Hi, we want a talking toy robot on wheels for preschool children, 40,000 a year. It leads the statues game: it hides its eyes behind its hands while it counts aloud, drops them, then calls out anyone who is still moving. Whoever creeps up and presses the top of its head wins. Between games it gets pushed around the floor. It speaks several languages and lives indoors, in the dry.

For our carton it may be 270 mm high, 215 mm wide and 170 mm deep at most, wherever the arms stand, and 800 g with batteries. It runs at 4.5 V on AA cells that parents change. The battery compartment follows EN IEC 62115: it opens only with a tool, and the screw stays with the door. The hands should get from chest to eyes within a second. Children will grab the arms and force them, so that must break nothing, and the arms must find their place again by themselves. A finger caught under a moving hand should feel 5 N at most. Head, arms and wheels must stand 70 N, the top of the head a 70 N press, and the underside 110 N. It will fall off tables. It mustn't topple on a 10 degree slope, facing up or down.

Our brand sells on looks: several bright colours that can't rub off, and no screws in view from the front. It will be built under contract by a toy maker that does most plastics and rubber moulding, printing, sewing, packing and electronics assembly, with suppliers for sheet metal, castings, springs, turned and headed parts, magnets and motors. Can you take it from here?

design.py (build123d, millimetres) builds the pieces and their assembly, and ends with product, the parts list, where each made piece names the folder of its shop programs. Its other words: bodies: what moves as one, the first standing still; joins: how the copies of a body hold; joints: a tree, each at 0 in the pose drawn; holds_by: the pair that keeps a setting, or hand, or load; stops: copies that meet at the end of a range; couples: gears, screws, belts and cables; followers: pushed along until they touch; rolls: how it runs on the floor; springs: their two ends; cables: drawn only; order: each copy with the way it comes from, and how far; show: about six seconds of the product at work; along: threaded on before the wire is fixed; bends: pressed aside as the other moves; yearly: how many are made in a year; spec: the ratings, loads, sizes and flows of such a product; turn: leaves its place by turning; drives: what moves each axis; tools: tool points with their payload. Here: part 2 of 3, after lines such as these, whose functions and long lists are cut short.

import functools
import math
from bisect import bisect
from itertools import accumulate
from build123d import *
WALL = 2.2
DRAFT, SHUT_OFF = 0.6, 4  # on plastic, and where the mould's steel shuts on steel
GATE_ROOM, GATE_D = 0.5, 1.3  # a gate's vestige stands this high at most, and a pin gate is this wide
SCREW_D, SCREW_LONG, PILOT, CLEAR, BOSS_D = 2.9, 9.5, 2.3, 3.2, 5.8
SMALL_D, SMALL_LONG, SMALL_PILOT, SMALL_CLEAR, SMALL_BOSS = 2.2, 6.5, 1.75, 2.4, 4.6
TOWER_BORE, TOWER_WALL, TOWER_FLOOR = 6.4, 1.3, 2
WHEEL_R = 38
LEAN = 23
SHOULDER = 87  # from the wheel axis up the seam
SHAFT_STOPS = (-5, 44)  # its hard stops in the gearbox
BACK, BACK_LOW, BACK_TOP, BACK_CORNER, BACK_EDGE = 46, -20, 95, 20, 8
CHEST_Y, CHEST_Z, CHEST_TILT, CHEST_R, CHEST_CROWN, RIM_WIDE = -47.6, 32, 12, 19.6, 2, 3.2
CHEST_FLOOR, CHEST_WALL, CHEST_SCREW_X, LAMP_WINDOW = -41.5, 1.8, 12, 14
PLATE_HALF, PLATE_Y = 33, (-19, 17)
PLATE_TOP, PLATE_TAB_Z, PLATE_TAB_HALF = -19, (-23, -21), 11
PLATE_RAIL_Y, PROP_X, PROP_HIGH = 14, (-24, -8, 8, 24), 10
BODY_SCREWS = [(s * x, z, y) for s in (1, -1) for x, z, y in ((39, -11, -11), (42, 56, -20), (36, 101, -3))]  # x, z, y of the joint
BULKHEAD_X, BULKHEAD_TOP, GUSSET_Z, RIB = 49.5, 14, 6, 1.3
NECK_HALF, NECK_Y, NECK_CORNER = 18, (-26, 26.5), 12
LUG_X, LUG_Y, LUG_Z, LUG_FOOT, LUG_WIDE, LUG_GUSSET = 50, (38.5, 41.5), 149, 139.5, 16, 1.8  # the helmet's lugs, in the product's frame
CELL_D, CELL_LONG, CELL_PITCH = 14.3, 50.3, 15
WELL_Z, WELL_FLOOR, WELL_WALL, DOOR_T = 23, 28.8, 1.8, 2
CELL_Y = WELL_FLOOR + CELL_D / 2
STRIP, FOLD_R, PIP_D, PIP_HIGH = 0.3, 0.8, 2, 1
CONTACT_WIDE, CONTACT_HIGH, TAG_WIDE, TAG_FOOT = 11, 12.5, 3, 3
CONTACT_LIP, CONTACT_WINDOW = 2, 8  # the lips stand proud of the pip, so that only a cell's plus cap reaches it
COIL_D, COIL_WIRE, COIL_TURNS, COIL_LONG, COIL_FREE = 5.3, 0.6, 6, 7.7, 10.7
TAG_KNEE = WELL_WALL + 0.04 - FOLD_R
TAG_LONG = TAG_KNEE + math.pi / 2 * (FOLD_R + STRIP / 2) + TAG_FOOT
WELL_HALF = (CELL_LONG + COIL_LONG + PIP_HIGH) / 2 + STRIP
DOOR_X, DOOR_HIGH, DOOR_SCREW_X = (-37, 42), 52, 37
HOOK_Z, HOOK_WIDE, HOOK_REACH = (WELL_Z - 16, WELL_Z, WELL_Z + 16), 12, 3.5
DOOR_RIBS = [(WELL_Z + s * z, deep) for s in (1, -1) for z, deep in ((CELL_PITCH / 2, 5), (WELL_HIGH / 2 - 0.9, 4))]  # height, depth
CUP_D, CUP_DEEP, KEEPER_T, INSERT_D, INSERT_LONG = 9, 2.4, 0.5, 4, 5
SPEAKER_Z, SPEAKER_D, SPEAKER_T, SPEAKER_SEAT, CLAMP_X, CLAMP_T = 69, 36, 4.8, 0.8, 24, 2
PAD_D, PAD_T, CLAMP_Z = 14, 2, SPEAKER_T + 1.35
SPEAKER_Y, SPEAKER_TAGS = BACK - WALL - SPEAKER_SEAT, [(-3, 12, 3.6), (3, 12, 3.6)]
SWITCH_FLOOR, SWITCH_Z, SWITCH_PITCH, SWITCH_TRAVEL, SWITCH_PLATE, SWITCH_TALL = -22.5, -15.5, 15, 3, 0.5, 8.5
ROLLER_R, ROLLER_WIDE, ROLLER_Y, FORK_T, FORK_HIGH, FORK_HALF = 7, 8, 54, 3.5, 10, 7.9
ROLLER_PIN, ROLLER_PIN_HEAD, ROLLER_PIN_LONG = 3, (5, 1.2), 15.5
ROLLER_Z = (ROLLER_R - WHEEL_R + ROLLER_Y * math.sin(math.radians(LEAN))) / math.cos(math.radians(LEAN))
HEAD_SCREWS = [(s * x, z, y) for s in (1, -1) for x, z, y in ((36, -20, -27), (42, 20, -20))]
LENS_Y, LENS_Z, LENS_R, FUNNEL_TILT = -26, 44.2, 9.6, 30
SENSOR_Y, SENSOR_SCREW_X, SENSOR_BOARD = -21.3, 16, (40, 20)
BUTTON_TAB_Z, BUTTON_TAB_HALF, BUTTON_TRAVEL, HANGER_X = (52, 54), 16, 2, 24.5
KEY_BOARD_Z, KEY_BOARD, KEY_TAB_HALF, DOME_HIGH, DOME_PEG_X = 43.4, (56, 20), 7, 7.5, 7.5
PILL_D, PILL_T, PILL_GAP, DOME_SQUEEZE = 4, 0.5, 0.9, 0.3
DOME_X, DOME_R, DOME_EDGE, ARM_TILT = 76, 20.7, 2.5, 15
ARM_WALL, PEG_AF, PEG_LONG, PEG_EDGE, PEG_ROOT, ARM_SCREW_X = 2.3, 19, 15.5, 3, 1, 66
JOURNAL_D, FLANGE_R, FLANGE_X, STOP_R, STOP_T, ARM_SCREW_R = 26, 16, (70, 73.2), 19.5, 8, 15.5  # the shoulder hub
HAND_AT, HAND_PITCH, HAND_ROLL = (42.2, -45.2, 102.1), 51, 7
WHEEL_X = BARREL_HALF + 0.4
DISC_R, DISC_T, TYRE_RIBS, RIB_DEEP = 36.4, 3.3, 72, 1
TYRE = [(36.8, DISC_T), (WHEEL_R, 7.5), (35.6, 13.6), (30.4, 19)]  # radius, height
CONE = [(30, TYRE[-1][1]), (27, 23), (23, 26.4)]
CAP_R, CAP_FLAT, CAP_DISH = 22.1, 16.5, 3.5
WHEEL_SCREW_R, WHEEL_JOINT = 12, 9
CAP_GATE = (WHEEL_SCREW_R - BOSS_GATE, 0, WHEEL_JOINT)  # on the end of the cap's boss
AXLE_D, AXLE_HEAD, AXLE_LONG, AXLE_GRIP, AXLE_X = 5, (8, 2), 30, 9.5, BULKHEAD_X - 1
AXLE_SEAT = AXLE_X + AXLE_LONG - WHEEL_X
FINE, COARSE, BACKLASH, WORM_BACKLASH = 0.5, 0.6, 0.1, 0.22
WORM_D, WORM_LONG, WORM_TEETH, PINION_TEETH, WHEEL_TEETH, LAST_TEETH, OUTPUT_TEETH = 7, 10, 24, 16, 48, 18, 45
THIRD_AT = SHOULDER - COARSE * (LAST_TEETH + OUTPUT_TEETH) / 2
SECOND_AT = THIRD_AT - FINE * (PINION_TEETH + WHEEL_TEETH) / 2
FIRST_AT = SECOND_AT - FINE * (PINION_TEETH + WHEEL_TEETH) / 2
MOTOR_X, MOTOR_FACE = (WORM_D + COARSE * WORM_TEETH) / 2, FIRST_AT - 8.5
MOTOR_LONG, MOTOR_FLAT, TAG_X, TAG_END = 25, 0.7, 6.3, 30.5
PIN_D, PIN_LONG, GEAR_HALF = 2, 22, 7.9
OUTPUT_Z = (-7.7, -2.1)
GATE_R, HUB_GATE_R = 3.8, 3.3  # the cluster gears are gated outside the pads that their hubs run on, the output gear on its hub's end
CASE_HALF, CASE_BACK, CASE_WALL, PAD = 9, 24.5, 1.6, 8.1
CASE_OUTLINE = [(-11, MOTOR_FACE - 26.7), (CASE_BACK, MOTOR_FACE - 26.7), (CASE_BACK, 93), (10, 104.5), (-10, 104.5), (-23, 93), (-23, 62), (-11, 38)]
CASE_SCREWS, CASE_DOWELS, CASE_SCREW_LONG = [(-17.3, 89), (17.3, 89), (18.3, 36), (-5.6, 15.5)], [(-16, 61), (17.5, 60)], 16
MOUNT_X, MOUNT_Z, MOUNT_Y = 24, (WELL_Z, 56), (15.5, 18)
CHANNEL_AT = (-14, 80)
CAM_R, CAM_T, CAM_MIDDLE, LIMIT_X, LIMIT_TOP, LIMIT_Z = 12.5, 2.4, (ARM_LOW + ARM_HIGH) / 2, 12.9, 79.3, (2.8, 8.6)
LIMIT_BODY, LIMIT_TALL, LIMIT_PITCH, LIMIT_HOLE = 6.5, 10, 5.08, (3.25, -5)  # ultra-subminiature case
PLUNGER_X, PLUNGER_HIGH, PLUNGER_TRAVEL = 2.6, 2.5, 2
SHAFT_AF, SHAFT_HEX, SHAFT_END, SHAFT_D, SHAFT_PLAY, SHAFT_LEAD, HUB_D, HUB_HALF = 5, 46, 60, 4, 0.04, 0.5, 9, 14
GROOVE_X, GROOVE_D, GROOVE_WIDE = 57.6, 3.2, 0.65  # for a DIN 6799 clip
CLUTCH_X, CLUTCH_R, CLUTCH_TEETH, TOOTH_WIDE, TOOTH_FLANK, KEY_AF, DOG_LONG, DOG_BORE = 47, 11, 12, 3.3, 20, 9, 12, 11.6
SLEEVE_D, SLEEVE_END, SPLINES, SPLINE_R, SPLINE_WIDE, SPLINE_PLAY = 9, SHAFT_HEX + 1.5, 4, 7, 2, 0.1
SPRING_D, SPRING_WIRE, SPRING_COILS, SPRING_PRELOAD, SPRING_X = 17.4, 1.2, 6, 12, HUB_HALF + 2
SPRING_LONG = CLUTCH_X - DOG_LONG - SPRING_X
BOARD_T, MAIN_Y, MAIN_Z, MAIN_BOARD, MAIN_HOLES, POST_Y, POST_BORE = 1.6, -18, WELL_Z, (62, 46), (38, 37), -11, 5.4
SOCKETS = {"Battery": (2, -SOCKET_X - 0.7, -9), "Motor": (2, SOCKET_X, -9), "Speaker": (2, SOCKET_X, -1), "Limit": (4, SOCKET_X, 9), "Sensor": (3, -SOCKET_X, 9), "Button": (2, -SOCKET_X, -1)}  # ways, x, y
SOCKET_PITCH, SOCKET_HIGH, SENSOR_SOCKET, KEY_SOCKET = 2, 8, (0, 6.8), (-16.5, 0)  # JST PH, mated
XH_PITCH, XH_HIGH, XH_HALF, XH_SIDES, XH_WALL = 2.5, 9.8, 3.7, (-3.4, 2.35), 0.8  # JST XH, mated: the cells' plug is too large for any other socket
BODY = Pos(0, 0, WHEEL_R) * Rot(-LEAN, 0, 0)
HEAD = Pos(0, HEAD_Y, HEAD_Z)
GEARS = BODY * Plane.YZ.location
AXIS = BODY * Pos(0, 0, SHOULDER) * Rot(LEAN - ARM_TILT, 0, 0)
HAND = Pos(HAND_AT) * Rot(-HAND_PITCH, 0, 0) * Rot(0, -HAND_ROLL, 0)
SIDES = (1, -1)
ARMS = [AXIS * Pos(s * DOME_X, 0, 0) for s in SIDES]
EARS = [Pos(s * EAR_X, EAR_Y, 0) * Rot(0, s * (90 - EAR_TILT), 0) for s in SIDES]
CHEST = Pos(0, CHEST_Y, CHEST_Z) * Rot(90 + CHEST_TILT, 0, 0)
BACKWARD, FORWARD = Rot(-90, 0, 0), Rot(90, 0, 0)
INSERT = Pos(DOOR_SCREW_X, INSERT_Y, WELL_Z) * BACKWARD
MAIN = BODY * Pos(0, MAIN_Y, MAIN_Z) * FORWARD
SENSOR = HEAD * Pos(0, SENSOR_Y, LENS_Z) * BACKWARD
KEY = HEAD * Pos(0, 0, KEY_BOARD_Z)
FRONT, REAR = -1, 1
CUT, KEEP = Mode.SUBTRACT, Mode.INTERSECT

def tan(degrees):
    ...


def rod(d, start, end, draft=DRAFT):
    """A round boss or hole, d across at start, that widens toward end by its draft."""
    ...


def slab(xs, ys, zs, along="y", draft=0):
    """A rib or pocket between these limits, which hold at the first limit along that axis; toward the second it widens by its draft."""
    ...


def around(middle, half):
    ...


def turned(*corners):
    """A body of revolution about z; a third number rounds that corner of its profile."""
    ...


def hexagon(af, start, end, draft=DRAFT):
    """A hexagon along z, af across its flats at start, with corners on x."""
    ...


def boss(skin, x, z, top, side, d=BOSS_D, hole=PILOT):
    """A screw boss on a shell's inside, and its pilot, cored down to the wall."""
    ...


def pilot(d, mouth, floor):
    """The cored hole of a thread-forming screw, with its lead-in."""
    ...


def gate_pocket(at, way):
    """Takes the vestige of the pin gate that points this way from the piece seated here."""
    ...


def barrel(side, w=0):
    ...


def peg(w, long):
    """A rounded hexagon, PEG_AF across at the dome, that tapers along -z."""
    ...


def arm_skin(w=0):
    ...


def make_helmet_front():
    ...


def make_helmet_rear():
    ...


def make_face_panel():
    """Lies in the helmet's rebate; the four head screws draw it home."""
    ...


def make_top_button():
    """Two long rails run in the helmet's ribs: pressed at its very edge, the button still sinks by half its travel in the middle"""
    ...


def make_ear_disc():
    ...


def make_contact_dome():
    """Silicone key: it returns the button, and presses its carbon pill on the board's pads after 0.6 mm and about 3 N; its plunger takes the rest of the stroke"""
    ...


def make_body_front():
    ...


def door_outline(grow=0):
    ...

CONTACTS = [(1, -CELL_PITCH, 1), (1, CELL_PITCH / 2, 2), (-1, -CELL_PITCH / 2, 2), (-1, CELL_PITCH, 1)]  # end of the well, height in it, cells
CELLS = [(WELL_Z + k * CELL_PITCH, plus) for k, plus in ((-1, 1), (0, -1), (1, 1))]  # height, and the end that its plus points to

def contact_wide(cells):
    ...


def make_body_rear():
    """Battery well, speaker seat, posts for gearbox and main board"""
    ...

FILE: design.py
def chest_dome(w=0):
    r = (CHEST_R ** 2 + CHEST_CROWN ** 2) / (2 * CHEST_CROWN)
    return Solid.make_sphere(r - w).moved(CHEST * Pos(0, 0, CHEST_CROWN - r) * Rot(0, 90, 0)) & rod(2 * (CHEST_R - w), (0, CHEST_FLOOR, CHEST_Z), (0, -60, CHEST_Z), -DRAFT)


def make_chest_disc():
    """A milky window over the lamp."""
    bosses, pilots = zip(*[boss(chest_dome(1.6), s * CHEST_SCREW_X, CHEST_Z, CHEST_FLOOR, FRONT, SMALL_BOSS, SMALL_PILOT) for s in SIDES])
    with BuildPart() as disc:
        add(chest_dome())
        fillet(disc.faces().sort_by(Axis.Y)[-1].edges(), CHEST_WALL / 2)  # clears the pocket's corner
        add(chest_dome(1.6), mode=CUT)
        fillet(disc.faces().filter_by(GeomType.SPHERE).sort_by(Axis.Y)[-1].edges(), 0.8)
        add([b & chest_dome(0.8) for b in bosses])
        fillet(disc.faces().filter_by(GeomType.SPHERE).sort_by(Axis.Y)[-1].inner_wires().edges(), 0.4)
        add(pilots, mode=CUT)
    return disc.part


def underside(w=0):
    """The barrel's skin where the base plate lies."""
    return barrel(FRONT, w) + barrel(REAR, w)


def make_base_plate():
    """Closes the barrel's underside."""
    with BuildPart() as plate:
        add(underside())
        add(underside(WALL), mode=CUT)
        for s in SIDES:
            add(slab((s * (PLATE_HALF - 1.9), s * (PLATE_HALF + 2)), around(0, PLATE_TAB_HALF), (PLATE_TAB_Z[1], -35), "z", DRAFT) & underside(WALL / 2))
            add(slab(around(0, PLATE_HALF - 2), around(s * PLATE_RAIL_Y, RIB / 2), (PLATE_TAB_Z[1], -35), "z", DRAFT) & underside(WALL / 2))
        add(slab(around(0, PLATE_HALF), PLATE_Y, (PLATE_TOP, -35), "z", -DRAFT), mode=KEEP)
        add(slab((-12, 12), (-8, 8), (SWITCH_FLOOR, -35), "z", DRAFT) & underside(WALL / 2))
        for s in SIDES:
            add(slab((s * (PLATE_HALF - 1), s * (BULKHEAD_X + 2.5)), around(0, PLATE_TAB_HALF), PLATE_TAB_Z))
            at = (s * SWITCH_PITCH / 2, 0, SWITCH_Z)
            add(rod(SMALL_BOSS - 0.2, at, (at[0], 0, SWITCH_FLOOR - 0.5)) - pilot(SMALL_PILOT, at, (at[0], 0, SWITCH_FLOOR + 0.2)))
        add(slab((-10, 10), (-6, 6), (SWITCH_FLOOR - 1.8, -35), "z", 2), mode=CUT)
        add(slab(around(0, 2.5 + SWITCH_TRAVEL / 2), (-2.2, 2.2), (SWITCH_FLOOR - 3, SWITCH_FLOOR + 1)), mode=CUT)
    return plate.part


def make_switch_cap():
    """Thumb piece of the main switch"""
    with BuildPart() as cap:
        with BuildSketch():
            Rectangle(7, 9)
        extrude(amount=1.2)
        with BuildSketch(Plane.XY.offset(1.2)):
            Rectangle(5.6, 5.6)
        extrude(amount=SWITCH_Z - SWITCH_FLOOR - 1.5, taper=1)
        with BuildSketch():
            Rectangle(5, 4)
        extrude(amount=-4.2, taper=1)
        add(slab(around(0, 1.46), around(0, 1.46), (0.6, 8), "z", DRAFT), mode=CUT)
    return cap.part


def make_battery_door():
    """Three hooks, four ribs beside the cells, and a sunk screw that a washer keeps in the door"""
    under = BACK - WALL - 0.1
    with BuildPart() as door:
        add(Solid.extrude(door_outline(), (0, DOOR_T, 0)))
        for z in HOOK_Z:
            add(slab((DOOR_X[0], DOOR_X[0] + DOOR_T), (under - DOOR_T, BACK - 1), around(z, HOOK_WIDE / 2)))
            add(slab((DOOR_X[0] - HOOK_REACH, DOOR_X[0] + 1), (under - DOOR_T, under), around(z, HOOK_WIDE / 2)))
        for z, deep in DOOR_RIBS:
            add(slab(around(0, WELL_HALF - CONTACT_LIP - 0.4), (BACK - DOOR_T - deep, BACK - 1), around(z, 0.55), draft=DRAFT))
        with Locations(INSERT * Pos(0, 0, KEEPER_T)):
            add(rod(CUP_D, (0, 0, 0), (0, 0, CUP_DEEP + 0.5)))
            add([rod(6.2, (0, 0, DOOR_T), (0, 0, 6)), rod(3.4, (0, 0, -1), (0, 0, 3), 0)], mode=CUT)
    return door.part


def make_speaker_clamp():
    with BuildPart() as clamp:
        with BuildSketch():
            SlotCenterToCenter(2 * CLAMP_X, 8)
            Circle(8)
            with GridLocations(2 * CLAMP_X, 0, 2, 1):
                Circle(SMALL_CLEAR / 2, mode=CUT)
        extrude(amount=CLAMP_T, taper=1)
    return clamp.part


def make_tail_roller():
    half, bore = ROLLER_WIDE / 2, ROLLER_PIN / 2 + 0.15
    side = [(bore, half), (bore + 1.4, half), (bore + 1.5, 0.9), (ROLLER_R - 1.9, 0.9), (ROLLER_R - 1.8, half - 0.4), (ROLLER_R - 0.15, half - 0.4, 1)]
    return turned(*side, (ROLLER_R, 0), *[(r, -z, *rest) for r, z, *rest in side[::-1]])


def pip_places(cells):
    return [((k - (cells - 1) / 2) * CELL_PITCH, CELL_D / 2) for k in range(cells)]


def contact(cells, folded=True):
    """y = 0 stands on the well's floor; the tag passes through it and is folded over behind. A pip meets a cell's plus cap or centres a spring"""
    pip = turned((0, 0), (PIP_D / 2 + PIP_HIGH, 0), (PIP_D / 2, PIP_HIGH), (0, PIP_HIGH))
    with BuildPart() as part:
        with BuildSketch():
            Rectangle(contact_wide(cells), CONTACT_HIGH, align=(Align.CENTER, Align.MIN))
        extrude(amount=STRIP)
        with BuildSketch(Plane.YZ):
            with BuildLine():
                root = Line((0.5, STRIP / 2), (-TAG_KNEE if folded else -TAG_LONG, STRIP / 2))
                if folded:
                    knee = JernArc(root @ 1, (-1, 0), FOLD_R + STRIP / 2, -90)
                    PolarLine(knee @ 1, TAG_FOOT, 90)
            trace(line_width=STRIP)
        extrude(amount=TAG_WIDE / 2, both=True)
        with Locations(*pip_places(cells)):
            add(pip.moved(Pos(0, 0, STRIP)))
            add(pip, mode=CUT)
    return part.part


def coil(d, wire, long):
    """A coil spring as fitted."""
    with BuildPart() as spring:
        with BuildSketch():
            Circle(d / 2)
            Circle(d / 2 - wire, mode=CUT)
        extrude(amount=long)
    return spring.part


def make_cell_spring():
    """At each cell's minus end; it goes solid before it takes a set"""
    return coil(COIL_D, COIL_WIRE, COIL_LONG)


def make_end_contact():
    return contact(1)


def make_bridge_contact():
    return contact(2)


# ---------------------------------------------------------------- arms

@functools.cache
def make_left_arm():
    """Dome, limb and hand are one hollow moulding; the hole in its peg takes the point of the locking screw"""
    with BuildPart() as arm:
        add(arm_skin())
        add(arm_skin(ARM_WALL), mode=CUT)
        add(rod(CLEAR, (ARM_SCREW_X - DOME_X, 0, 0), (ARM_SCREW_X - DOME_X, PEG_AF, 0), 0), mode=CUT)
    return arm.part


def make_right_arm():
    return mirror(make_left_arm(), Plane.YZ)


def make_shoulder_hub():
    """Runs in the body's wall and web, with its flange behind the wall, so that a pull on the arm never reaches the gearbox; z runs along the shaft"""
    r, (inner, outer), floor, mouth = JOURNAL_D / 2, FLANGE_X, GROOVE_X - 0.2, DOME_X - 0.1
    with BuildPart() as hub:
        add(turned((0, CLUTCH_X + 4), (7, CLUTCH_X + 4), (7.1, floor - 2), (r - 0.16, floor - 2, 1), (r, inner), (FLANGE_R - 0.04, inner), (FLANGE_R, outer),
                   (r, outer), (r - 0.04, mouth), (0, mouth)))
        add(slab(around(0, STOP_R - 0.04), around(0, STOP_T / 2 - 0.04), FLANGE_X, "z", DRAFT))
        add(slab((r - 1, ARM_SCREW_R), around(0, BOSS_D / 2), (ARM_SCREW_X - BOSS_D / 2, inner), "z"))
        add(peg(-0.1, DOME_X - floor).moved(Pos(0, 0, DOME_X)), mode=CUT)
        chamfer(hub.faces().sort_by(Axis.Z)[-1].inner_wires()[0].edges(), 0.8)
        add(hexagon(KEY_AF + 0.05, floor + 1, CLUTCH_X), mode=CUT)
        add(pilot(PILOT, (ARM_SCREW_R, 0, ARM_SCREW_X), (PEG_AF / 2, 0, ARM_SCREW_X)), mode=CUT)
    return hub.part


# ---------------------------------------------------------------- wheels: three screws draw cap, cone and tyre onto the disc

WHEEL_SCREWS = [(WHEEL_SCREW_R * math.cos(a), WHEEL_SCREW_R * math.sin(a)) for a in (k * 2 * math.pi / 3 for k in range(3))]
TYRE_BORE, CONE_BORE, CAP_SEAT = DISC_R - 1.8, TYRE[-1][0] - 2.6, CONE[-1][1] - 2


def make_wheel_disc():
    """The stub axle is pressed down to the floor of the blind bore."""
    groove = [(DISC_R - 0.5, DISC_T), (DISC_R - 0.55, DISC_T - GATE_ROOM), (TYRE_BORE - 0.35, DISC_T - GATE_ROOM)]
    with BuildPart() as disc:
        add(turned((0, 0), (DISC_R - 0.1, 0, 1.2), (DISC_R, DISC_T), *groove, (TYRE_BORE - 0.45, DISC_T + 2.5), (TYRE_BORE - 1.8, DISC_T + 2.5), (TYRE_BORE - 1.9, 2), (0, 2)))
        add(rod(AXLE_D + 4, (0, 0, AXLE_SEAT + 1.9), (0, 0, 1)))
        with PolarLocations(0, 3, 60):
            add(slab((AXLE_D / 2 + 1, TYRE_BORE - 1.2), around(0, 0.6), (DISC_T + 2, 1), "z", 1))
        for x, y in WHEEL_SCREWS:
            add(rod(TOWER_BORE + 2 * TOWER_WALL, (x, y, WHEEL_JOINT), (x, y, 1)))
            add([rod(TOWER_BORE, (x, y, WHEEL_JOINT - TOWER_FLOOR), (x, y, -1)), rod(CLEAR, (x, y, 5), (x, y, 12), 0)], mode=CUT)
        with PolarLocations(0, len(WHEEL_SCREWS)):
            add(gate_pocket(CAP_GATE, (0, 0, -1)), mode=CUT)
        r, seat, mouth = AXLE_D / 2, AXLE_D / 2 - 0.045, AXLE_SEAT - AXLE_GRIP
        add(turned((0, -1), (r + 1.6, -1), (r + 0.3, 0.5), (r + 0.2, mouth - 0.5), (r, mouth), (seat, AXLE_SEAT - 5), (seat, AXLE_SEAT), (0, AXLE_SEAT)), mode=CUT)
    return disc.part


def make_tyre():
    (r0, z0), (r1, z1), middle, (r3, z3) = TYRE
    with BuildPart() as tyre:
        with BuildSketch(Plane.XZ):
            with BuildLine():
                ThreePointArc((r0, z0), (r1 - 0.35, (z0 + z1) / 2), (r1, z1))
                ThreePointArc((r1, z1), middle, (r3, z3))
                Polyline((r3, z3), (CONE_BORE, z3), (CONE_BORE + 0.05, z3 - 1.2))
                ThreePointArc((CONE_BORE + 0.05, z3 - 1.2), (middle[0] - 2.7, middle[1] - 1.2), (TYRE_BORE - 0.08, z1))
                Polyline((TYRE_BORE - 0.08, z1), (TYRE_BORE, z0), (r0, z0))
            make_face()
        revolve(axis=Axis.Z)
        with BuildPart(mode=Mode.PRIVATE) as groove:  # runs out just past the crown
            with BuildSketch(Plane.XY.offset(z0 - 0.5)):
                Polygon((r0 - RIB_DEEP + 0.3, -0.2), (r1 + 0.5, -1.7), (r1 + 0.5, 1.7), (r0 - RIB_DEEP + 0.3, 0.2), align=None)
            extrude(amount=9.5, dir=(1.9, 0, 9))
        with PolarLocations(0, TYRE_RIBS, 180 / TYRE_RIBS):
            add(groove.part, mode=CUT)
    return tyre.part


def make_wheel_cone():
    (r0, z0), middle, (r2, z2) = CONE
    with BuildPart() as cone:
        with BuildSketch(Plane.XZ):
            with BuildLine():
                ThreePointArc(*CONE)
                Polyline((r2, z2), (CAP_R + 0.2, z2), (CAP_R + 0.12, CAP_SEAT), (CAP_R - 1.4, CAP_SEAT), (CAP_R - 1.4, CAP_SEAT - 1.5), (CAP_R + 0.9, CAP_SEAT - 1.5),
                         (CONE_BORE - 1.7, z0 + 0.8), (CONE_BORE - 1.6, z0 - 1.6), (CONE_BORE - 0.2, z0 - 1.6), (CONE_BORE - 0.12, z0), (r0, z0))
            make_face()
        revolve(axis=Axis.Z)
    return cone.part


def make_hub_cap():
    top = CONE[-1][1]
    floor = top - CAP_DISH
    with BuildPart() as cap:
        add(turned((0, floor), (CAP_FLAT, floor, 1), (CAP_R - 0.7, top), (CAP_R - 0.03, top), (CAP_R, CAP_SEAT), (CAP_R - 1.8, CAP_SEAT), (CAP_FLAT + 0.5, floor - 1.8), (0, floor - 1.8)))
        for x, y in WHEEL_SCREWS:
            add(rod(BOSS_D, (x, y, WHEEL_JOINT), (x, y, floor - 1)))
            add(pilot(PILOT, (x, y, WHEEL_JOINT), (x, y, floor - 1.6)), mode=CUT)
    return cap.part


def headed_pin(d, long, head):
    (head_d, head_t), r = head, d / 2
    return turned((0, -head_t), (head_d / 2, -head_t, 0.5), (head_d / 2, 0, 0.3), (r, 0, 0.2), (r, long - 0.8), (r - 0.4, long), (0, long))


def make_stub_axle():
    """Knurled where the wheel is pressed on"""
    return headed_pin(AXLE_D, AXLE_LONG, AXLE_HEAD)


def make_roller_pin():
    """Knurled under its head, where it sits in the fork"""
    return headed_pin(ROLLER_PIN, ROLLER_PIN_LONG, ROLLER_PIN_HEAD)


# ---------------------------------------------------------------- drive, all

def teeth(module, count, phase, backlash=BACKLASH):
    """An involute gear's outline, with a tooth at the angle phase."""
    pitch = module * count / 2
    base, tip, root = pitch * math.cos(math.radians(20)), pitch + module, pitch - 1.25 * module
    involute = lambda r: math.tan(a := math.acos(min(base / r, 1))) - a
    half = lambda r: (math.pi * module - backlash) / (4 * pitch) + involute(pitch) - involute(r)
    at = lambda r, a: (r * math.cos(a), r * math.sin(a), 0)
    start, step, edges = max(base, root), 2 * math.pi / count, []
    for k in range(count):
        a = math.radians(phase) + k * step
        for s in SIDES:
            edges.append(Edge.make_three_point_arc(*(at(r, a + s * half(r)) for r in (start, (start + tip) / 2, tip))))
            if start > root:
                edges.append(Edge.make_line(at(root, a + s * half(start)), at(start, a + s * half(start))))
        edges += [Edge.make_line(at(tip, a - half(tip)), at(tip, a + half(tip))), Edge.make_line(at(root, a + half(start)), at(root, a + step - half(start)))]
    return Face(Wire(edges))


def cluster(wheel, wheel_z, pinion, pinion_z, web=None):
    """A wheel and its pinion on one hub, which runs on a steel pin; web: the radii between which the wheel is cored."""
    with BuildPart() as gear:
        for outline, (start, end) in ((wheel, wheel_z), (pinion, pinion_z)):
            extrude(outline.moved(Pos(0, 0, start)), end - start, dir=(0, 0, 1))
        for s in SIDES:
            add(rod(4.4, (0, 0, s * GEAR_HALF), (0, 0, sum(wheel_z) / 2), 1))
        for z, s in zip(wheel_z, (1, -1)) if web else ():
            add(turned((web[0], z - s), (web[1], z - s), (web[1] - 0.2, z + s * 0.9), (web[0] + 0.2, z + s * 0.9)), mode=CUT)
        add(rod(PIN_D + 0.12, (0, 0, -10), (0, 0, 10), 0), mode=CUT)
    return gear.part


def gate_ribs(reach, wide, end, root):
    """Two ribs on a hub. One carries the gate, whose vestige then stands half a millimetre clear of the case."""
    return [slab((s * 0.75 * PIN_D, s * reach), around(0, wide / 2), (end, root), "z", DRAFT) for s in SIDES]


def make_worm_wheel():
    """Its straight teeth are thinned for the slant of the worm's thread."""
    with BuildPart() as gear:
        add(cluster(teeth(COARSE, WORM_TEETH, 180 / WORM_TEETH, WORM_BACKLASH), (-2.25, 2.25), teeth(FINE, PINION_TEETH, 90), (2.25, 6.5)))
        add(turned((2.4, -3), (4.9, -3), (4.7, 0.5), (2.6, 0.5)), mode=CUT)
        add(gate_ribs(5.2, 1.4, -GEAR_HALF, 1))
    return gear.part


def make_second_gear():
    with BuildPart() as gear:
        add(cluster(teeth(FINE, WHEEL_TEETH, 180 / WHEEL_TEETH - 90), (2.75, 6.25), teeth(FINE, PINION_TEETH, 90), (-2, 2.75), (5, 9.8)))
        add(gate_ribs(4.8, 1.8, GEAR_HALF, 6))
    return gear.part


def make_third_gear():
    return cluster(teeth(FINE, WHEEL_TEETH, 180 / WHEEL_TEETH - 90), (-1.6, 1.9), teeth(COARSE, LAST_TEETH, 90), (-GEAR_HALF, -1.6), (6.5, 9.8))


def cam():
    """A rib across the output gear, with rounded roots."""
    top, web = GEAR_HALF - 0.2, OUTPUT_Z[1]
    with BuildPart() as rib:
        add(slab(around(0, CAM_R - 0.1), around(0, CAM_T / 2), (top, -3), "z", DRAFT))
        add(slab((-20, 20), (-2.2, 2.2), (-3, web)))
        add(slab(around(0, CAM_R - 0.1), (-3, 3), (top, -3), "z", DRAFT), mode=KEEP)
        fillet(rib.edges().filter_by(Axis.X).group_by(Axis.Z)[1].sort_by(Axis.Y)[1:3], 0.8)
    return rib.part


def make_output_gear():
    """Keyed on the hexagon; its two ribs are the cam that presses a limit switch at each end of the stroke, and meets the lid's stop just past it."""
    with BuildPart() as gear:
        extrude(teeth(COARSE, OUTPUT_TEETH, 180 / OUTPUT_TEETH - 90).moved(Pos(0, 0, OUTPUT_Z[0])), OUTPUT_Z[1] - OUTPUT_Z[0], dir=(0, 0, 1))
        add(turned((0, -9), (11.1, -9), (10.9, -4.2, 1), (0, -4.2)), mode=CUT)
        side = [(HUB_D / 2 - 0.5, HUB_HALF), (HUB_D / 2 - 0.06, HUB_HALF - 0.5), (HUB_D / 2, GEAR_HALF), (5.5, GEAR_HALF)]
        add(turned((0, HUB_HALF), *side, (5.62, -3), *[(r, -z) for r, z in side[::-1]], (0, -HUB_HALF)))
        fillet(gear.edges(Select.NEW), 1)
        add(cam().moved(Rot(0, 0, CAM_MIDDLE)))
        for end in (HUB_HALF + 1, -HUB_HALF - 1):
            add(hexagon(SHAFT_AF - 0.08, 0, end).moved(Rot(0, 0, LEAN - ARM_TILT)), mode=CUT)
    return gear.part


def worm_bore(start, end):
    """Keyed by the flat on the motor's shaft; the flat's shoulder and a rib in the case take the thrust."""
    return rod(PIN_D - 0.06, (0, 0, start), (0, 0, end), 0) - slab((-2, 2), (MOTOR_FLAT - 0.01, 2), (start, end))


def make_worm():
    """Single start, right hand, pressed on the motor's shaft; its ends are chamfered to the root, so that the thread starts blunt. z = 0 lies on the wheel's centre line."""
    lead, tip, root = math.pi * COARSE, WORM_D / 2 + COARSE, WORM_D / 2 - 1.2 * COARSE
    gap = lambda r: lead / 4 + 0.03 + (r - WORM_D / 2) * tan(20)
    section = Face(Wire.make_polygon([(root, 0, -gap(root)), (tip + 0.1, 0, -gap(tip + 0.1)), (tip + 0.1, 0, gap(tip + 0.1)), (root, 0, gap(root))]))
    turn = Solid.sweep(section, Edge.make_helix(lead, lead, WORM_D / 2), is_frenet=True)
    with BuildPart() as worm:
        with BuildSketch(Plane.XY.rotated((0, 0, 45))):
            Circle(tip)
        extrude(amount=WORM_LONG / 2, both=True)
        chamfer(worm.edges().filter_by(GeomType.CIRCLE), tip - root + 0.1)
        for k in range(-4, 4):
            add(turn.moved(Pos(0, 0, k * lead)), mode=CUT)
        add(worm_bore(-6, 6), mode=CUT)
    return worm.part


def case_outline(w=0):
    with BuildSketch() as outline:
        Polygon(*CASE_OUTLINE, align=None)
        fillet(outline.vertices(), 4)
        if w:
            offset(amount=-w)
    return outline.sketch


def motor_section(play=0):
    """A 130 motor's can, along z."""
    with BuildSketch() as section:
        Circle(10 + play)
        Rectangle(30, 15 + 2 * play, mode=KEEP)
    return section.sketch


MOTOR = Pos(MOTOR_X, MOTOR_FACE, 0) * BACKWARD
GEAR_PINS = (FIRST_AT, SECOND_AT, THIRD_AT)
LIMIT_PEGS = [(s * LIMIT_X + t * LIMIT_HOLE[0], LIMIT_TOP + LIMIT_HOLE[1]) for s in SIDES for t in SIDES]


def motor_opening(s, grow=0):
    return slab(around(MOTOR_X, 7.5 + grow), (MOTOR_FACE - 40, MOTOR_FACE - 24), (s * (5.2 + grow), -s), "z", SHUT_OFF)


def round_roots(half):
    """Rounds the roots of what was last added to a half of the gearbox."""
    fillet([e for e in half.edges(Select.NEW) if abs((e @ 0.5).Z) > 1], CASE_WALL / 4)


def case_half(s):
    """What case and lid share: pin seats, output bearing, motor cradle and two slotted feet."""
    deep = CASE_HALF + CASE_WALL
    with BuildPart() as half:
        extrude(case_outline(), deep, dir=(0, 0, s), taper=1)
        fillet(half.faces().sort_by(Axis.Z)[-(s > 0)].edges(), 1.5 * CASE_WALL)
        extrude(case_outline(CASE_WALL), CASE_HALF, dir=(0, 0, s), taper=1, mode=CUT)
        fillet(half.faces().filter_by(Plane.XY).sort_by(Axis.Z)[1].edges(), CASE_WALL / 2)
        for y in GEAR_PINS:
            add(rod(5, (0, y, s * (PIN_LONG / 2 + 1.5)), (0, y, s * PAD), 1))
            add([rod(PIN_D + 0.1, (0, y, s * (PIN_LONG / 2 + 0.2)), (0, y, 0), 0), rod(PIN_D + 0.7, (0, y, s * PAD), (0, y, s * (PAD + 0.4)), -40)], mode=CUT)
        add(rod(HUB_D + 3.6, (0, SHOULDER, s * (HUB_HALF - 1)), (0, SHOULDER, s * PAD), 1))
        fillet(half.edges(Select.NEW), CASE_WALL / 2)
        add(rod(HUB_D + 0.08, (0, SHOULDER, s * HUB_HALF), (0, SHOULDER, 0)), mode=CUT)
        for y in (MOTOR_FACE - 20, MOTOR_FACE - 6):
            add(slab((-3.5, CASE_BACK - 1), around(y, 0.6), (0, s * (CASE_HALF + 0.5)), "z", DRAFT) - extrude(motor_section(0.1), -30, mode=Mode.PRIVATE).moved(MOTOR))
            round_roots(half)
        add(slab((4.3, CASE_BACK - 1), (MOTOR_FACE + 0.12, MOTOR_FACE + 1.3), (0, s * (CASE_HALF + 0.5)), "z", DRAFT) - rod(6.15, (0, 0, -1), (0, 0, 3), 0).moved(MOTOR))
        round_roots(half)
        add(motor_opening(s), mode=CUT)
        for (x, y), d in [(at, SMALL_BOSS) for at in CASE_SCREWS] + [(at, 3 if s > 0 else 3.9) for at in CASE_DOWELS]:
            add(rod(d, (x, y, 0), (x, y, s * (CASE_HALF + 0.5))))
            round_roots(half)
        for y in MOUNT_Z:
            add(slab((MOUNT_Y[0] + 0.06, MOUNT_Y[1] - 0.06), around(y, 5), (s * (MOUNT_X + 4), s * (deep - 0.5)), "z", DRAFT))
            fillet(half.edges(Select.NEW), CASE_WALL / 2)
            add([rod(CLEAR, (10, y, s * MOUNT_X), (25, y, s * MOUNT_X), 0), slab((10, 25), around(y, CLEAR / 2 + 0.02), (s * MOUNT_X, s * 35), "z", 1)], mode=CUT)
    return half.part


def make_gearbox_case():
    with BuildPart() as case:
        add(case_half(-1))
        thrust = around(FIRST_AT + WORM_LONG / 2 + 1, 0.65)
        add([slab((MOTOR_X - 2, MOTOR_X + 2), thrust, (1.5, 0), "z"), slab((MOTOR_X - 2, CASE_BACK - 1), thrust, (0, -CASE_HALF - 0.5), "z", DRAFT)])
        round_roots(case)
        add([rod(3.4, (x, y, LIMIT_Z[0] - 0.15), (x, y, -CASE_HALF - 0.5)) for x, y in LIMIT_PEGS[::3]])  # keep the limit switches on their pegs
        round_roots(case)
        for s in SIDES:  # a channel that keeps the head's wires off the clutch spring
            add(slab(around(CHANNEL_AT[0] + s * 2.2, 0.6), around(CHANNEL_AT[1], 4), (-NECK_HALF + 0.8, -CASE_HALF - 0.5), "z", DRAFT))
            round_roots(case)
        add([pilot(SMALL_PILOT, (x, y, 0), (x, y, -CASE_HALF)) for x, y in CASE_SCREWS], mode=CUT)
        add([rod(2.2, (x, y, 1), (x, y, -CASE_HALF), -DRAFT) for x, y in CASE_DOWELS], mode=CUT)
    return case.part


def cam_stop():
    """An arch over the hub. The cam meets one of its ends while the limit switch has a millimetre of travel left."""
    top = CASE_HALF + 0.5
    with BuildPart() as stop:
        add(turned((CAM_R - 2.9, 0), (CAM_R - 1.2, 0), (CAM_R - 1.1, top), (CAM_R - 3, top)))
        for angle in SHAFT_STOPS:
            add(slab((-20, 20), (-20, CAM_T / 2), (top, -1), "z", DRAFT).moved(Rot(0, 0, angle - CAM_MIDDLE)), mode=CUT)
    return stop.part.moved(Pos(0, SHOULDER, 0))

def make_gearbox_lid():
    with BuildPart() as lid:
        add(case_half(1))
        add(cam_stop())
        fillet(lid.edges(Select.NEW), CASE_WALL / 2)
        add([rod(1.9, (x, y, -2.5), (x, y, 1), 1) for x, y in CASE_DOWELS])
        add([rod(SMALL_CLEAR, (x, y, CASE_HALF + 2), (x, y, -1)) for x, y in CASE_SCREWS], mode=CUT)
        for x, y in LIMIT_PEGS:
            add([rod(3.6, (x, y, LIMIT_Z[1]), (x, y, CASE_HALF + 0.5), 1), rod(1.98, (x, y, LIMIT_Z[0] + 0.8), (x, y, CASE_HALF))])
        for s in SIDES:  # a ledge that backs each limit switch, and a window for its wires
            add(slab(around(s * LIMIT_X, 6.2), around(LIMIT_TOP - LIMIT_BODY - 0.9, 0.8), (LIMIT_Z[1] - 1.8, CASE_HALF + 0.5), "z", DRAFT))
            add(slab(around(s * LIMIT_X, 6.2), (LIMIT_TOP - 15.5, LIMIT_TOP - 9.5), (CASE_HALF - 1, CASE_HALF + 3)), mode=CUT)
    return lid.part


def make_cross_shaft():
    with BuildPart() as shaft:
        add(hexagon(SHAFT_AF, -SHAFT_HEX, SHAFT_HEX, 0))
        lead = [(0, SHAFT_HEX), (SHAFT_AF / 2 - 0.05, SHAFT_HEX), (SHAFT_AF / 2 - 0.05 + SHAFT_LEAD, SHAFT_HEX - SHAFT_LEAD)]
        add(turned(*lead, *[(r, -z) for r, z in lead[::-1]]), mode=KEEP)
        r, groove, rim = (SHAFT_D - SHAFT_PLAY) / 2, GROOVE_D / 2, GROOVE_X + GROOVE_WIDE
        end = [(r, GROOVE_X), (groove, GROOVE_X), (groove, rim), (r, rim), (r, SHAFT_END - 0.3), (r - 0.3, SHAFT_END), (0, SHAFT_END)]
        add(turned(*end, *[(r, -z) for r, z in end[::-1]]))
    return shaft.part


def face_teeth(phase):
    """A disc whose ring of V teeth looks along +z; all flanks run to the centre, so that two rings mesh fully."""
    pitch, far, inner = 360 / CLUTCH_TEETH, CLUTCH_R + 1, CLUTCH_R - TOOTH_WIDE
    flank, rise = far * tan(pitch / 2) * 0.95, tan(pitch / 2) * tan(TOOTH_FLANK) / 2
    with BuildPart() as ring:
        add(turned((0, -3.5), (CLUTCH_R, -3.5), (CLUTCH_R - 0.05, 0.75 * rise * CLUTCH_R), (inner + 0.05, 0.75 * rise * inner), (inner, -1.3), (0, -1.3)))
        mouth = Wire.make_polygon([(far, 0, -rise * far), (far, flank, 0.9 * rise * far), (far, -flank, 0.9 * rise * far)])
        with PolarLocations(0, CLUTCH_TEETH, phase + pitch / 2):
            add(Solid.make_loft([mouth, mouth.transform_geometry(Matrix([[0.5 * (i == k) for k in range(4)] for i in range(3)]))], ruled=True).moved(Pos(0, 0, -0.01)), mode=CUT)
    return ring.part


def splines(play=0):
    with BuildPart() as keys:
        with PolarLocations(0, SPLINES):
            add(slab((0, SPLINE_R + play), around(0, SPLINE_WIDE / 2 + play), (SLEEVE_END, SPRING_X - 1), "z", DRAFT))
    return keys.part


def make_clutch_sleeve():
    """Pressed on the hexagon until its floor meets the shoulder. Its flange seats the spring, and stops the shaft against the output gear."""
    with BuildPart() as sleeve:
        add(turned((0, HUB_HALF), (SPRING_D / 2 + 0.6, HUB_HALF), (SPRING_D / 2 + 0.55, SPRING_X), (0, SPRING_X)))
        add([rod(SLEEVE_D, (0, 0, SLEEVE_END), (0, 0, SPRING_X - 1)), splines()])
        add([hexagon(SHAFT_AF - 0.08, SHAFT_HEX, SHAFT_HEX - 6, 0), hexagon(SHAFT_AF - 0.08, SHAFT_HEX - 6, HUB_HALF - 1)], mode=CUT)
        add(rod(SHAFT_D - 0.08, (0, 0, SHAFT_HEX - 1), (0, 0, SLEEVE_END + 1), 0), mode=CUT)
        with PolarLocations(0, 6):  # one on each flat, for the output gear's gate
            add(gate_pocket((0, HUB_GATE_R, HUB_HALF), (0, 0, 1)), mode=CUT)
    return sleeve.part


def make_clutch_dog():
    """Slides on the sleeve's greased splines, pressed outward by 10 N. The teeth lift it at 0.07 N m (0.05 at a friction of 0.1, 0.10 at 0.3, 0.18 at a dry 0.4)."""
    with BuildPart() as dog:
        add(face_teeth(0))
        add(rod(SPRING_D + 0.3, (0, 0, -DOG_LONG), (0, 0, -3)))
        add([rod(DOG_BORE, (0, 0, 0), (0, 0, -DOG_LONG - 1)), splines(SPLINE_PLAY).moved(Pos(0, 0, -CLUTCH_X))], mode=CUT)
    return dog.part


def make_clutch_crown():
    """Turns on the shaft's round end; its hexagon is the key of the shoulder hub."""
    with BuildPart() as crown:
        add(face_teeth(180 / CLUTCH_TEETH))
        add(hexagon(KEY_AF, CLUTCH_X - GROOVE_X + 0.05, -3))
        add(rod(SHAFT_D + 0.12, (0, 0, 0), (0, 0, -14)), mode=CUT)
    return crown.part


def make_clutch_spring():
    return coil(SPRING_D, SPRING_WIRE, SPRING_LONG)


# ---------------------------------------------------------------- circuit boards, all

def board(size, holes, d):
    with BuildPart() as bare:
        with BuildSketch():
            RectangleRounded(*size, 2)
            with Locations(*holes):
                Circle(d / 2, mode=CUT)
        extrude(amount=BOARD_T)
    return bare.part


MAIN_SCREWS = [(s * MAIN_HOLES[0] / 2, t * MAIN_HOLES[1] / 2) for s in SIDES for t in SIDES]
SENSOR_SCREWS = [(s * SENSOR_SCREW_X, 0) for s in SIDES]
DOME_PEGS = [(s * DOME_PEG_X, 0) for s in SIDES]
KEY_QUARTER = [(KEY_BOARD[0] / 2, KEY_TAB_HALF), (HANGER_X - 1, KEY_TAB_HALF), (HANGER_X - 1, KEY_BOARD[1] / 2)]
KEY_OUTLINE = [(sx * x, sy * y) for sx, sy in ((1, 1), (-1, 1), (-1, -1), (1, -1)) for x, y in KEY_QUARTER[::sx * sy]]


def make_main_board():
    return board(MAIN_BOARD, MAIN_SCREWS, SMALL_CLEAR)


def make_sensor_board():
    return board(SENSOR_BOARD, SENSOR_SCREWS, SMALL_CLEAR)


def make_button_board():
    """Its two tongues lie in the helmet's ribs."""
    with BuildPart() as bare:
        with BuildSketch() as outline:
            Polygon(*KEY_OUTLINE, align=None)
            fillet(outline.vertices(), 0.5)
            with Locations(*DOME_PEGS):
                Circle(0.9, mode=CUT)
        extrude(amount=BOARD_T)
    return bare.part


# ---------------------------------------------------------------- bought parts

def pan_screw(d, long, head_d, head_t, point):
    with BuildPart() as screw:
        add(turned((0, -long), (d / 2 - point / 2, -long), (d / 2, point - long), (d / 2, 0), (head_d / 2, 0), (head_d / 2, head_t, head_t * 0.45), (0, head_t)))
        with BuildSketch(Plane.XY.offset(head_t)):
            Rectangle(d, d / 4)
            Rectangle(d / 4, d)
        extrude(amount=-head_t * 0.6, mode=CUT)
    return screw.part


def make_screw():
    return pan_screw(SCREW_D, SCREW_LONG, 5.5, 2.4, 2.3)


def make_lug_screw():
    with BuildPart() as screw:
        add(make_screw())
        Cylinder(4, 0.7, align=(Align.CENTER, Align.CENTER, Align.MIN))
    return screw.part


def make_small_screw():
    return pan_screw(SMALL_D, SMALL_LONG, 4.2, 1.8, 1.8)


def make_case_screw():
    return pan_screw(SMALL_D, CASE_SCREW_LONG, 4.2, 1.8, 1.8)


def make_door_screw():
    return pan_screw(3, 8, 5.6, CUP_DEEP, 0.4)


def make_screw_keeper():
    """Its teeth grip the thread."""
    return turned((1.5, 0), (3.2, 0), (3.2, KEEPER_T), (1.5, KEEPER_T))


def make_door_insert():
    return turned((1.5, 0), (INSERT_D / 2, 0), (INSERT_D / 2, -INSERT_LONG), (1.5, -INSERT_LONG))


def make_gear_pin():
    r = PIN_D / 2
    return turned((0, 0), (r - 0.2, 0), (r, 0.2), (r, PIN_LONG - 0.2), (r - 0.2, PIN_LONG), (0, PIN_LONG))


def make_carbon_pill():
    return rod(PILL_D, (0, 0, PILL_GAP), (0, 0, PILL_GAP + PILL_T), 0)


def make_speaker_pad():
    """As sold; the clamp squeezes it by a third."""
    return rod(PAD_D, (0, 0, -PAD_T), (0, 0, 0), 0)


def make_e_clip():
    with BuildPart() as clip:
        with BuildSketch():
            Circle(3.5)
            Circle(1.6, mode=CUT)
            Polygon((0, -1.35), (1.5, -1.35), (4, -1.6), (4, 1.6), (1.5, 1.35), (0, 1.35), align=None, mode=CUT)
        extrude(amount=0.6)
    return clip.part


def make_cell():
    r = CELL_D / 2
    return turned((0, 0), (r, 0, 0.4), (r, CELL_LONG - 1.2, 0.4), (2.55, CELL_LONG - 1.2), (2.55, CELL_LONG), (0, CELL_LONG))


def make_motor_can():
    with BuildPart() as can:
        extrude(motor_section(), -MOTOR_LONG)
        add([rod(6, (0, 0, 0), (0, 0, 1.6), 0), rod(10, (0, 0, -MOTOR_LONG), (0, 0, -MOTOR_LONG - 2), 0)])
        add([slab(around(s * TAG_X, 0.2), (-1, 1), (-MOTOR_LONG, -TAG_END)) for s in SIDES])
        add(rod(PIN_D + 0.06, (0, 0, 2), (0, 0, -MOTOR_LONG), 0), mode=CUT)
    return can.part


def make_motor_shaft():
    with BuildPart() as shaft:
        add(turned((0, 0.05 - MOTOR_LONG), (PIN_D / 2, 0.05 - MOTOR_LONG), (PIN_D / 2, 9.3), (PIN_D / 2 - 0.2, 9.5), (0, 9.5)))
        add(slab((-2, 2), (MOTOR_FLAT, 2), (FIRST_AT - MOTOR_FACE - WORM_LONG / 2, 10)), mode=CUT)
    return shaft.part


def make_capacitor():
    """Its leads span the motor's tags."""
    with BuildPart() as capacitor:
        add(turned((0, -1.1), (2, -1.1, 0.8), (2, 1.1, 0.8), (0, 1.1)))
        add(rod(0.5, (0.2 - TAG_X, 0, 0), (TAG_X - 0.2, 0, 0), 0))
    return capacitor.part


def make_limit_switch():
    """Long-stroke switch that trips 0.5 mm in and has 1.5 mm to spare; y = 0 is its top. Terminals from the plunger's end: common, open, closed."""
    with BuildPart() as switch:
        add(slab((-6.4, 6.4), (-LIMIT_BODY, 0), (-2.9, 2.9)))
        add([slab(around(k * LIMIT_PITCH, 0.45), (-LIMIT_TALL, -LIMIT_BODY), (-0.2, 0.2)) for k in (-1, 0, 1)])
        add([rod(2, (0, 0, -3), (0, 0, 3), 0).moved(Pos(s * LIMIT_HOLE[0], LIMIT_HOLE[1])) for s in SIDES], mode=CUT)
        add(slab(around(-PLUNGER_X, 0.65), (-3, 1), (-1.5, 1.5)), mode=CUT)
    return switch.part


def make_limit_plunger():
    with BuildPart() as plunger:
        add(slab(around(-PLUNGER_X, 0.6), (PLUNGER_TRAVEL - 3, PLUNGER_HIGH), (-1.45, 1.45)))
        fillet(plunger.edges().filter_by(Axis.Z).group_by(Axis.Y)[-1], 0.2)
    return plunger.part


def make_main_switch():
    """z = 0 is the face of its mounting plate."""
    with BuildPart() as switch:
        with BuildSketch():
            Rectangle(19.5, 5.8)
            with GridLocations(SWITCH_PITCH, 0, 2, 1):
                Circle(SMALL_CLEAR / 2, mode=CUT)
        extrude(amount=SWITCH_PLATE)
        add(slab((-5.2, 5.2), (-2.9, 2.9), (0, 5.5)))
        add([slab(around(3 * k, 0.4), (-0.2, 0.2), (5.5, SWITCH_TALL)) for k in (-1, 0, 1)])
        add([slab(around(0, 1.5 + SWITCH_TRAVEL / 2), (-1.55, 1.55), (-1, 1)), slab(around(0, 3 + SWITCH_TRAVEL / 2), (-2.05, 2.05), (0.5, 3.05))], mode=CUT)
    return switch.part


def make_switch_slider():
    with BuildPart() as slider:
        add(slab((-1.5, 1.5), (-1.5, 1.5), (SWITCH_FLOOR - SWITCH_Z + 0.6, 1)))
        add(slab((-3, 3), (-2, 2), (0.55, 3)))
    return slider.part


def make_speaker():
    """z = 0 is its rim; the magnet lies toward +z."""
    r = SPEAKER_D / 2
    with BuildPart() as speaker:
        add(turned((0, 0.6), (6, 1.6), (r - 2, 0.4), (r - 2, 0), (r, 0), (r, 2.2), (r - 2, 2.6), (8.5, 2.6), (8.5, SPEAKER_T), (0, SPEAKER_T)))
        add([rod(2, (x, y, 2), (x, y, z), 0) for x, y, z in SPEAKER_TAGS])
    return speaker.part


def make_sensor_lens():
    """A dome of hexagonal lenslets; its flange lies between the helmet and the board."""
    end, step = SENSOR_Y - LENS_Y, 26
    with BuildPart() as lens:
        add(Solid.make_sphere(LENS_R, angle1=0))
        for i in range(-4, 5):
            for j in range(-4, 5):
                u, v = step * (i + j / 2), step * j * math.sqrt(3) / 2
                if math.hypot(u, v) < 72:
                    split(bisect_by=Plane(Rot(0, 0, math.degrees(math.atan2(v, u))) * Rot(0, math.hypot(u, v), 0) * Pos(0, 0, LENS_R - 0.36)), keep=Keep.BOTTOM)
        add(turned((0, 0), (LENS_R, 0), (LENS_R, 1 - end), (LENS_R + 1.2, 1 - end), (LENS_R + 1.2, -end), (0, -end)))
        add([Solid.make_sphere(LENS_R - 0.9, angle1=0), rod(2 * LENS_R - 1.8, (0, 0, 0), (0, 0, -end), 0)], mode=CUT)
    return lens.part


def make_motion_sensor():
    """TO-5 can with its window."""
    with BuildPart() as can:
        add(turned((0, 0), (4.6, 0), (4.6, 0.4), (4.1, 0.4), (4.1, 4.6, 0.4), (0, 4.6)))
        add(slab((-2, 2), (-1.5, 1.5), (4.4, 5)), mode=CUT)
    return can.part


def socket(ways):
    """JST PH header, keyed by the slot in its side."""
    with BuildPart() as part:
        add(slab(around(0, ways + 0.95), (-2.25, 2.25), (0, 6)))
        add([slab(around(0, ways + 0.4), (-1.7, 1.7), (1.5, 7)), slab((-0.6, 0.6), (0, 3), (1.5, 7))], mode=CUT)
    return part.part


def plug(ways):
    with BuildPart() as part:
        add([slab(around(0, ways + 0.42), (-1.72, 1.72), (1.5, 7)), slab((-0.5, 0.5), (0, 2.2), (2, 7)), slab(around(0, ways + 0.9), (-2.25, 2.25), (6.3, SOCKET_HIGH))])
    return part.part


def make_battery_socket():
    """JST XH header, keyed by the two slots in its side."""
    back, front = XH_SIDES
    with BuildPart() as part:
        add(slab(around(0, XH_HALF), XH_SIDES, (0, 7)))
        add(slab(around(0, XH_HALF - XH_WALL), (back + XH_WALL, front - XH_WALL), (2.05, 8)), mode=CUT)
        add([slab(around(s * XH_PITCH / 2, 0.75), (0, 3), (3, 8)) for s in SIDES], mode=CUT)
    return part.part


def make_battery_plug():
    back, front = XH_SIDES
    with BuildPart() as part:
        add(slab(around(0, XH_HALF - XH_WALL + 0.02), (back + XH_WALL - 0.02, front - XH_WALL + 0.02), (2.05, XH_HIGH - 0.5)))
        add([slab(around(s * XH_PITCH / 2, 0.5), (0, front - 0.1), (3.5, XH_HIGH - 0.5)) for s in SIDES])
        add(slab(around(0, XH_HALF - 0.05), XH_SIDES, (XH_HIGH - 1, XH_HIGH)))
    return part.part


def make_socket_2():
    return socket(2)


def make_socket_3():
    return socket(3)


def make_socket_4():
    return socket(4)


def make_plug_2():
    return plug(2)


def make_plug_3():
    return plug(3)


def make_plug_4():
    return plug(4)


# ---------------------------------------------------------------- where the pieces stand; left before right

FLIP = Rot(180, 0, 0)
OUTWARD = [Rot(0, 90 * s, 0) for s in SIDES]
WHEELS = [Pos(0, 0, WHEEL_R) * out * Pos(0, 0, WHEEL_X) for out in OUTWARD]
SHAFT = [AXIS * out * Rot(0, 0, 90) for out in OUTWARD]
HANDS = [HAND, Pos(-HAND_AT[0], *HAND_AT[1:]) * Rot(-HAND_PITCH, 0, 0) * Rot(0, HAND_ROLL, 0)]
ROLLER = BODY * Pos(0, ROLLER_Y, ROLLER_Z) * OUTWARD[0]
SPEAKER = BODY * Pos(0, SPEAKER_Y, SPEAKER_Z) * FORWARD
SWITCH = BODY * Pos(0, 0, SWITCH_Z)
LIMITS = [GEARS * Pos(s * LIMIT_X, LIMIT_TOP, sum(LIMIT_Z) / 2) * Rot(0, 90 - 90 * s, 0) for s in SIDES]
CONTACT_AT = [BODY * Plane((s * WELL_HALF, WELL_FLOOR, WELL_Z + z), (0, 0, s), (-s, 0, 0)).location for s, z, _ in CONTACTS]
CELL_AT = [BODY * Pos(0, CELL_Y, z) * OUTWARD[plus < 0] * Pos(0, 0, STRIP - WELL_HALF) for z, plus in CELLS]  # on the plate at its minus end
PLUGS = {name: MAIN * Pos(x, y, BOARD_T) * Rot(0, 0, 90) for name, (_, x, y) in SOCKETS.items()} | {"Eye": SENSOR * Pos(*SENSOR_SOCKET, BOARD_T), "Key": KEY * Pos(KEY_SOCKET) * FLIP}
TWO_WAY, THREE_WAY = ("Motor", "Speaker", "Button", "Key"), ("Sensor", "Eye")

if __name__ == "__main__":
    screw, small_screw = make_screw(), make_small_screw()
    assembly = Compound(children=[
        BODY * make_body_rear(),  # Body rear-1
        BODY * make_body_front(),  # Body front-1
        BODY * make_base_plate(),  # Base plate-1
        BODY * make_chest_disc(),  # Chest disc-1
        BODY * make_battery_door(),  # Battery door-1
        HEAD * make_helmet_rear(),  # Helmet rear-1
        HEAD * make_helmet_front(),  # Helmet front-1
        HEAD * make_face_panel(),  # Face panel-1
        HEAD * make_top_button(),  # Top button-1
        *[HEAD * at * make_ear_disc() for at in EARS],  # Ear disc
        KEY * make_button_board(),  # Button board-1
        KEY * Pos(0, 0, BOARD_T) * make_contact_dome(),  # Contact dome-1
        KEY * Pos(0, 0, BOARD_T) * make_carbon_pill(),  # Carbon pill-1
        SENSOR * make_sensor_board(),  # Sensor board-1
        SENSOR * FLIP * make_motion_sensor(),  # Motion sensor-1
        HEAD * Pos(0, LENS_Y, LENS_Z) * FORWARD * make_sensor_lens(),  # Sensor lens-1
        ARMS[0] * make_left_arm(),  # Left arm-1
        ARMS[1] * make_right_arm(),  # Right arm-1
        *[at * make_shoulder_hub() for at in SHAFT],  # Shoulder hub
        *[at * make_wheel_disc() for at in WHEELS],  # Wheel disc
        *[at * make_tyre() for at in WHEELS],  # Tyre
        *[at * make_wheel_cone() for at in WHEELS],  # Wheel cone
        *[at * make_hub_cap() for at in WHEELS],  # Hub cap
        *[at * Pos(0, 0, AXLE_X - WHEEL_X) * make_stub_axle() for at in WHEELS],  # Stub axle
        ROLLER * make_tail_roller(),  # Tail roller-1
        ROLLER * FLIP * Pos(0, 0, -FORK_HALF - 0.1) * make_roller_pin(),  # Roller pin-1
        GEARS * make_gearbox_case(),  # Gearbox case-1
        GEARS * make_gearbox_lid(),  # Gearbox lid-1
        GEARS * MOTOR * make_motor_can(),  # Motor-1
        GEARS * MOTOR * make_motor_shaft(),  # Motor shaft-1
        GEARS * MOTOR * Pos(0, 0, 1 - TAG_END) * make_capacitor(),  # Capacitor-1
        GEARS * Pos(MOTOR_X, FIRST_AT, 0) * BACKWARD * make_worm(),  # Worm-1
        GEARS * Pos(0, FIRST_AT, 0) * make_worm_wheel(),  # Worm wheel-1
        GEARS * Pos(0, SECOND_AT, 0) * make_second_gear(),  # Second gear-1
        GEARS * Pos(0, THIRD_AT, 0) * make_third_gear(),  # Third gear-1
        GEARS * Pos(0, SHOULDER, 0) * make_output_gear(),  # Output gear-1
        *[GEARS * Pos(0, y, -PIN_LONG / 2) * make_gear_pin() for y in GEAR_PINS],  # Gear pin
        *[at * make_limit_switch() for at in LIMITS],  # Limit switch
        *[at * make_limit_plunger() for at in LIMITS],  # Limit plunger
        SHAFT[0] * make_cross_shaft(),  # Cross shaft-1
        *[at * make_clutch_sleeve() for at in SHAFT],  # Clutch sleeve
        *[at * Pos(0, 0, SPRING_X) * make_clutch_spring() for at in SHAFT],  # Clutch spring
        *[at * Pos(0, 0, CLUTCH_X) * make_clutch_dog() for at in SHAFT],  # Clutch dog
        *[at * Pos(0, 0, CLUTCH_X) * FLIP * make_clutch_crown() for at in SHAFT],  # Clutch crown
        *[at * Pos(0, 0, GROOVE_X) * make_e_clip() for at in SHAFT],  # E-clip
        MAIN * make_main_board(),  # Main board-1
        PLUGS["Battery"] * make_battery_socket(),  # Socket XH-1
        PLUGS["Battery"] * make_battery_plug(),  # Plug XH-1
        *[PLUGS[name] * make_socket_2() for name in TWO_WAY],  # Socket 2-way
        *[PLUGS[name] * make_plug_2() for name in TWO_WAY],  # Plug 2-way
        *[PLUGS[name] * make_socket_3() for name in THREE_WAY],  # Socket 3-way
        *[PLUGS[name] * make_plug_3() for name in THREE_WAY],  # Plug 3-way
        PLUGS["Limit"] * make_socket_4(),  # Socket 4-way-1
        PLUGS["Limit"] * make_plug_4(),  # Plug 4-way-1
        SPEAKER * make_speaker(),  # Speaker-1
        SPEAKER * Pos(0, 0, CLAMP_Z) * make_speaker_clamp(),  # Speaker clamp-1
        SPEAKER * Pos(0, 0, CLAMP_Z) * make_speaker_pad(),  # Speaker pad-1
        SWITCH * make_main_switch(),  # Main switch-1
        SWITCH * Pos(-SWITCH_TRAVEL / 2, 0, 0) * make_switch_slider(),  # Switch slider-1
        BODY * Pos(-SWITCH_TRAVEL / 2, 0, SWITCH_FLOOR) * make_switch_cap(),  # Switch cap-1
        *[at * make_end_contact() for at in CONTACT_AT[::3]],  # End contact
        *[at * make_bridge_contact() for at in CONTACT_AT[1:3]],  # Bridge contact
        *[at * make_cell_spring() for at in CELL_AT],  # Cell spring
        *[at * Pos(0, 0, COIL_LONG) * make_cell() for at in CELL_AT],  # Cell
        *[BODY * Pos(x, y + TOWER_FLOOR, z) * BACKWARD * screw for x, z, y in BODY_SCREWS],  # Body screw
        *[HEAD * Pos(x, y + TOWER_FLOOR, z) * BACKWARD * screw for x, z, y in HEAD_SCREWS],  # Head screw
        *[Pos(s * LUG_X, LUG_Y[0], LUG_Z) * FORWARD * make_lug_screw() for s in SIDES],  # Lug screw
        *[at * Pos(ARM_SCREW_R, 0, ARM_SCREW_X) * OUTWARD[0] * screw for at in SHAFT],  # Arm screw
        *[BODY * Pos(s * MOUNT_X, MOUNT_Y[0], z) * FORWARD * screw for s in SIDES for z in MOUNT_Z],  # Mount screw
        *[at * Pos(x, y, WHEEL_JOINT - TOWER_FLOOR) * FLIP * screw for at in WHEELS for x, y in WHEEL_SCREWS],  # Wheel screw
        *[GEARS * Pos(x, y, CASE_HALF + CASE_WALL) * make_case_screw() for x, y in CASE_SCREWS],  # Case screw
        *[MAIN * Pos(x, y, BOARD_T) * small_screw for x, y in MAIN_SCREWS],  # Board screw
        *[SENSOR * Pos(x, y, BOARD_T) * small_screw for x, y in SENSOR_SCREWS],  # Sensor screw
        *[BODY * Pos(s * CHEST_SCREW_X, CHEST_FLOOR + CHEST_WALL, CHEST_Z) * BACKWARD * small_screw for s in SIDES],  # Chest screw
        *[SPEAKER * Pos(s * CLAMP_X, 0, CLAMP_Z + CLAMP_T) * small_screw for s in SIDES],  # Clamp screw
        *[SWITCH * Pos(s * SWITCH_PITCH / 2, 0, SWITCH_PLATE) * small_screw for s in SIDES],  # Switch screw
        BODY * INSERT * Pos(0, 0, KEEPER_T + DOOR_T) * make_door_screw(),  # Door screw-1
        BODY * INSERT * make_screw_keeper(),  # Screw keeper-1
        BODY * INSERT * make_door_insert(),  # Door insert-1
    ])


# ---------------------------------------------------------------- product

def spot(frame, x=0, y=0, z=0):
    return [round(v, 3) for v in (frame * Pos(x, y, z)).position]


def way(frame, x=0, y=0, z=1):
    return [round(v, 5) for v in ((frame * Pos(x, y, z)).position - frame.position).normalized()]
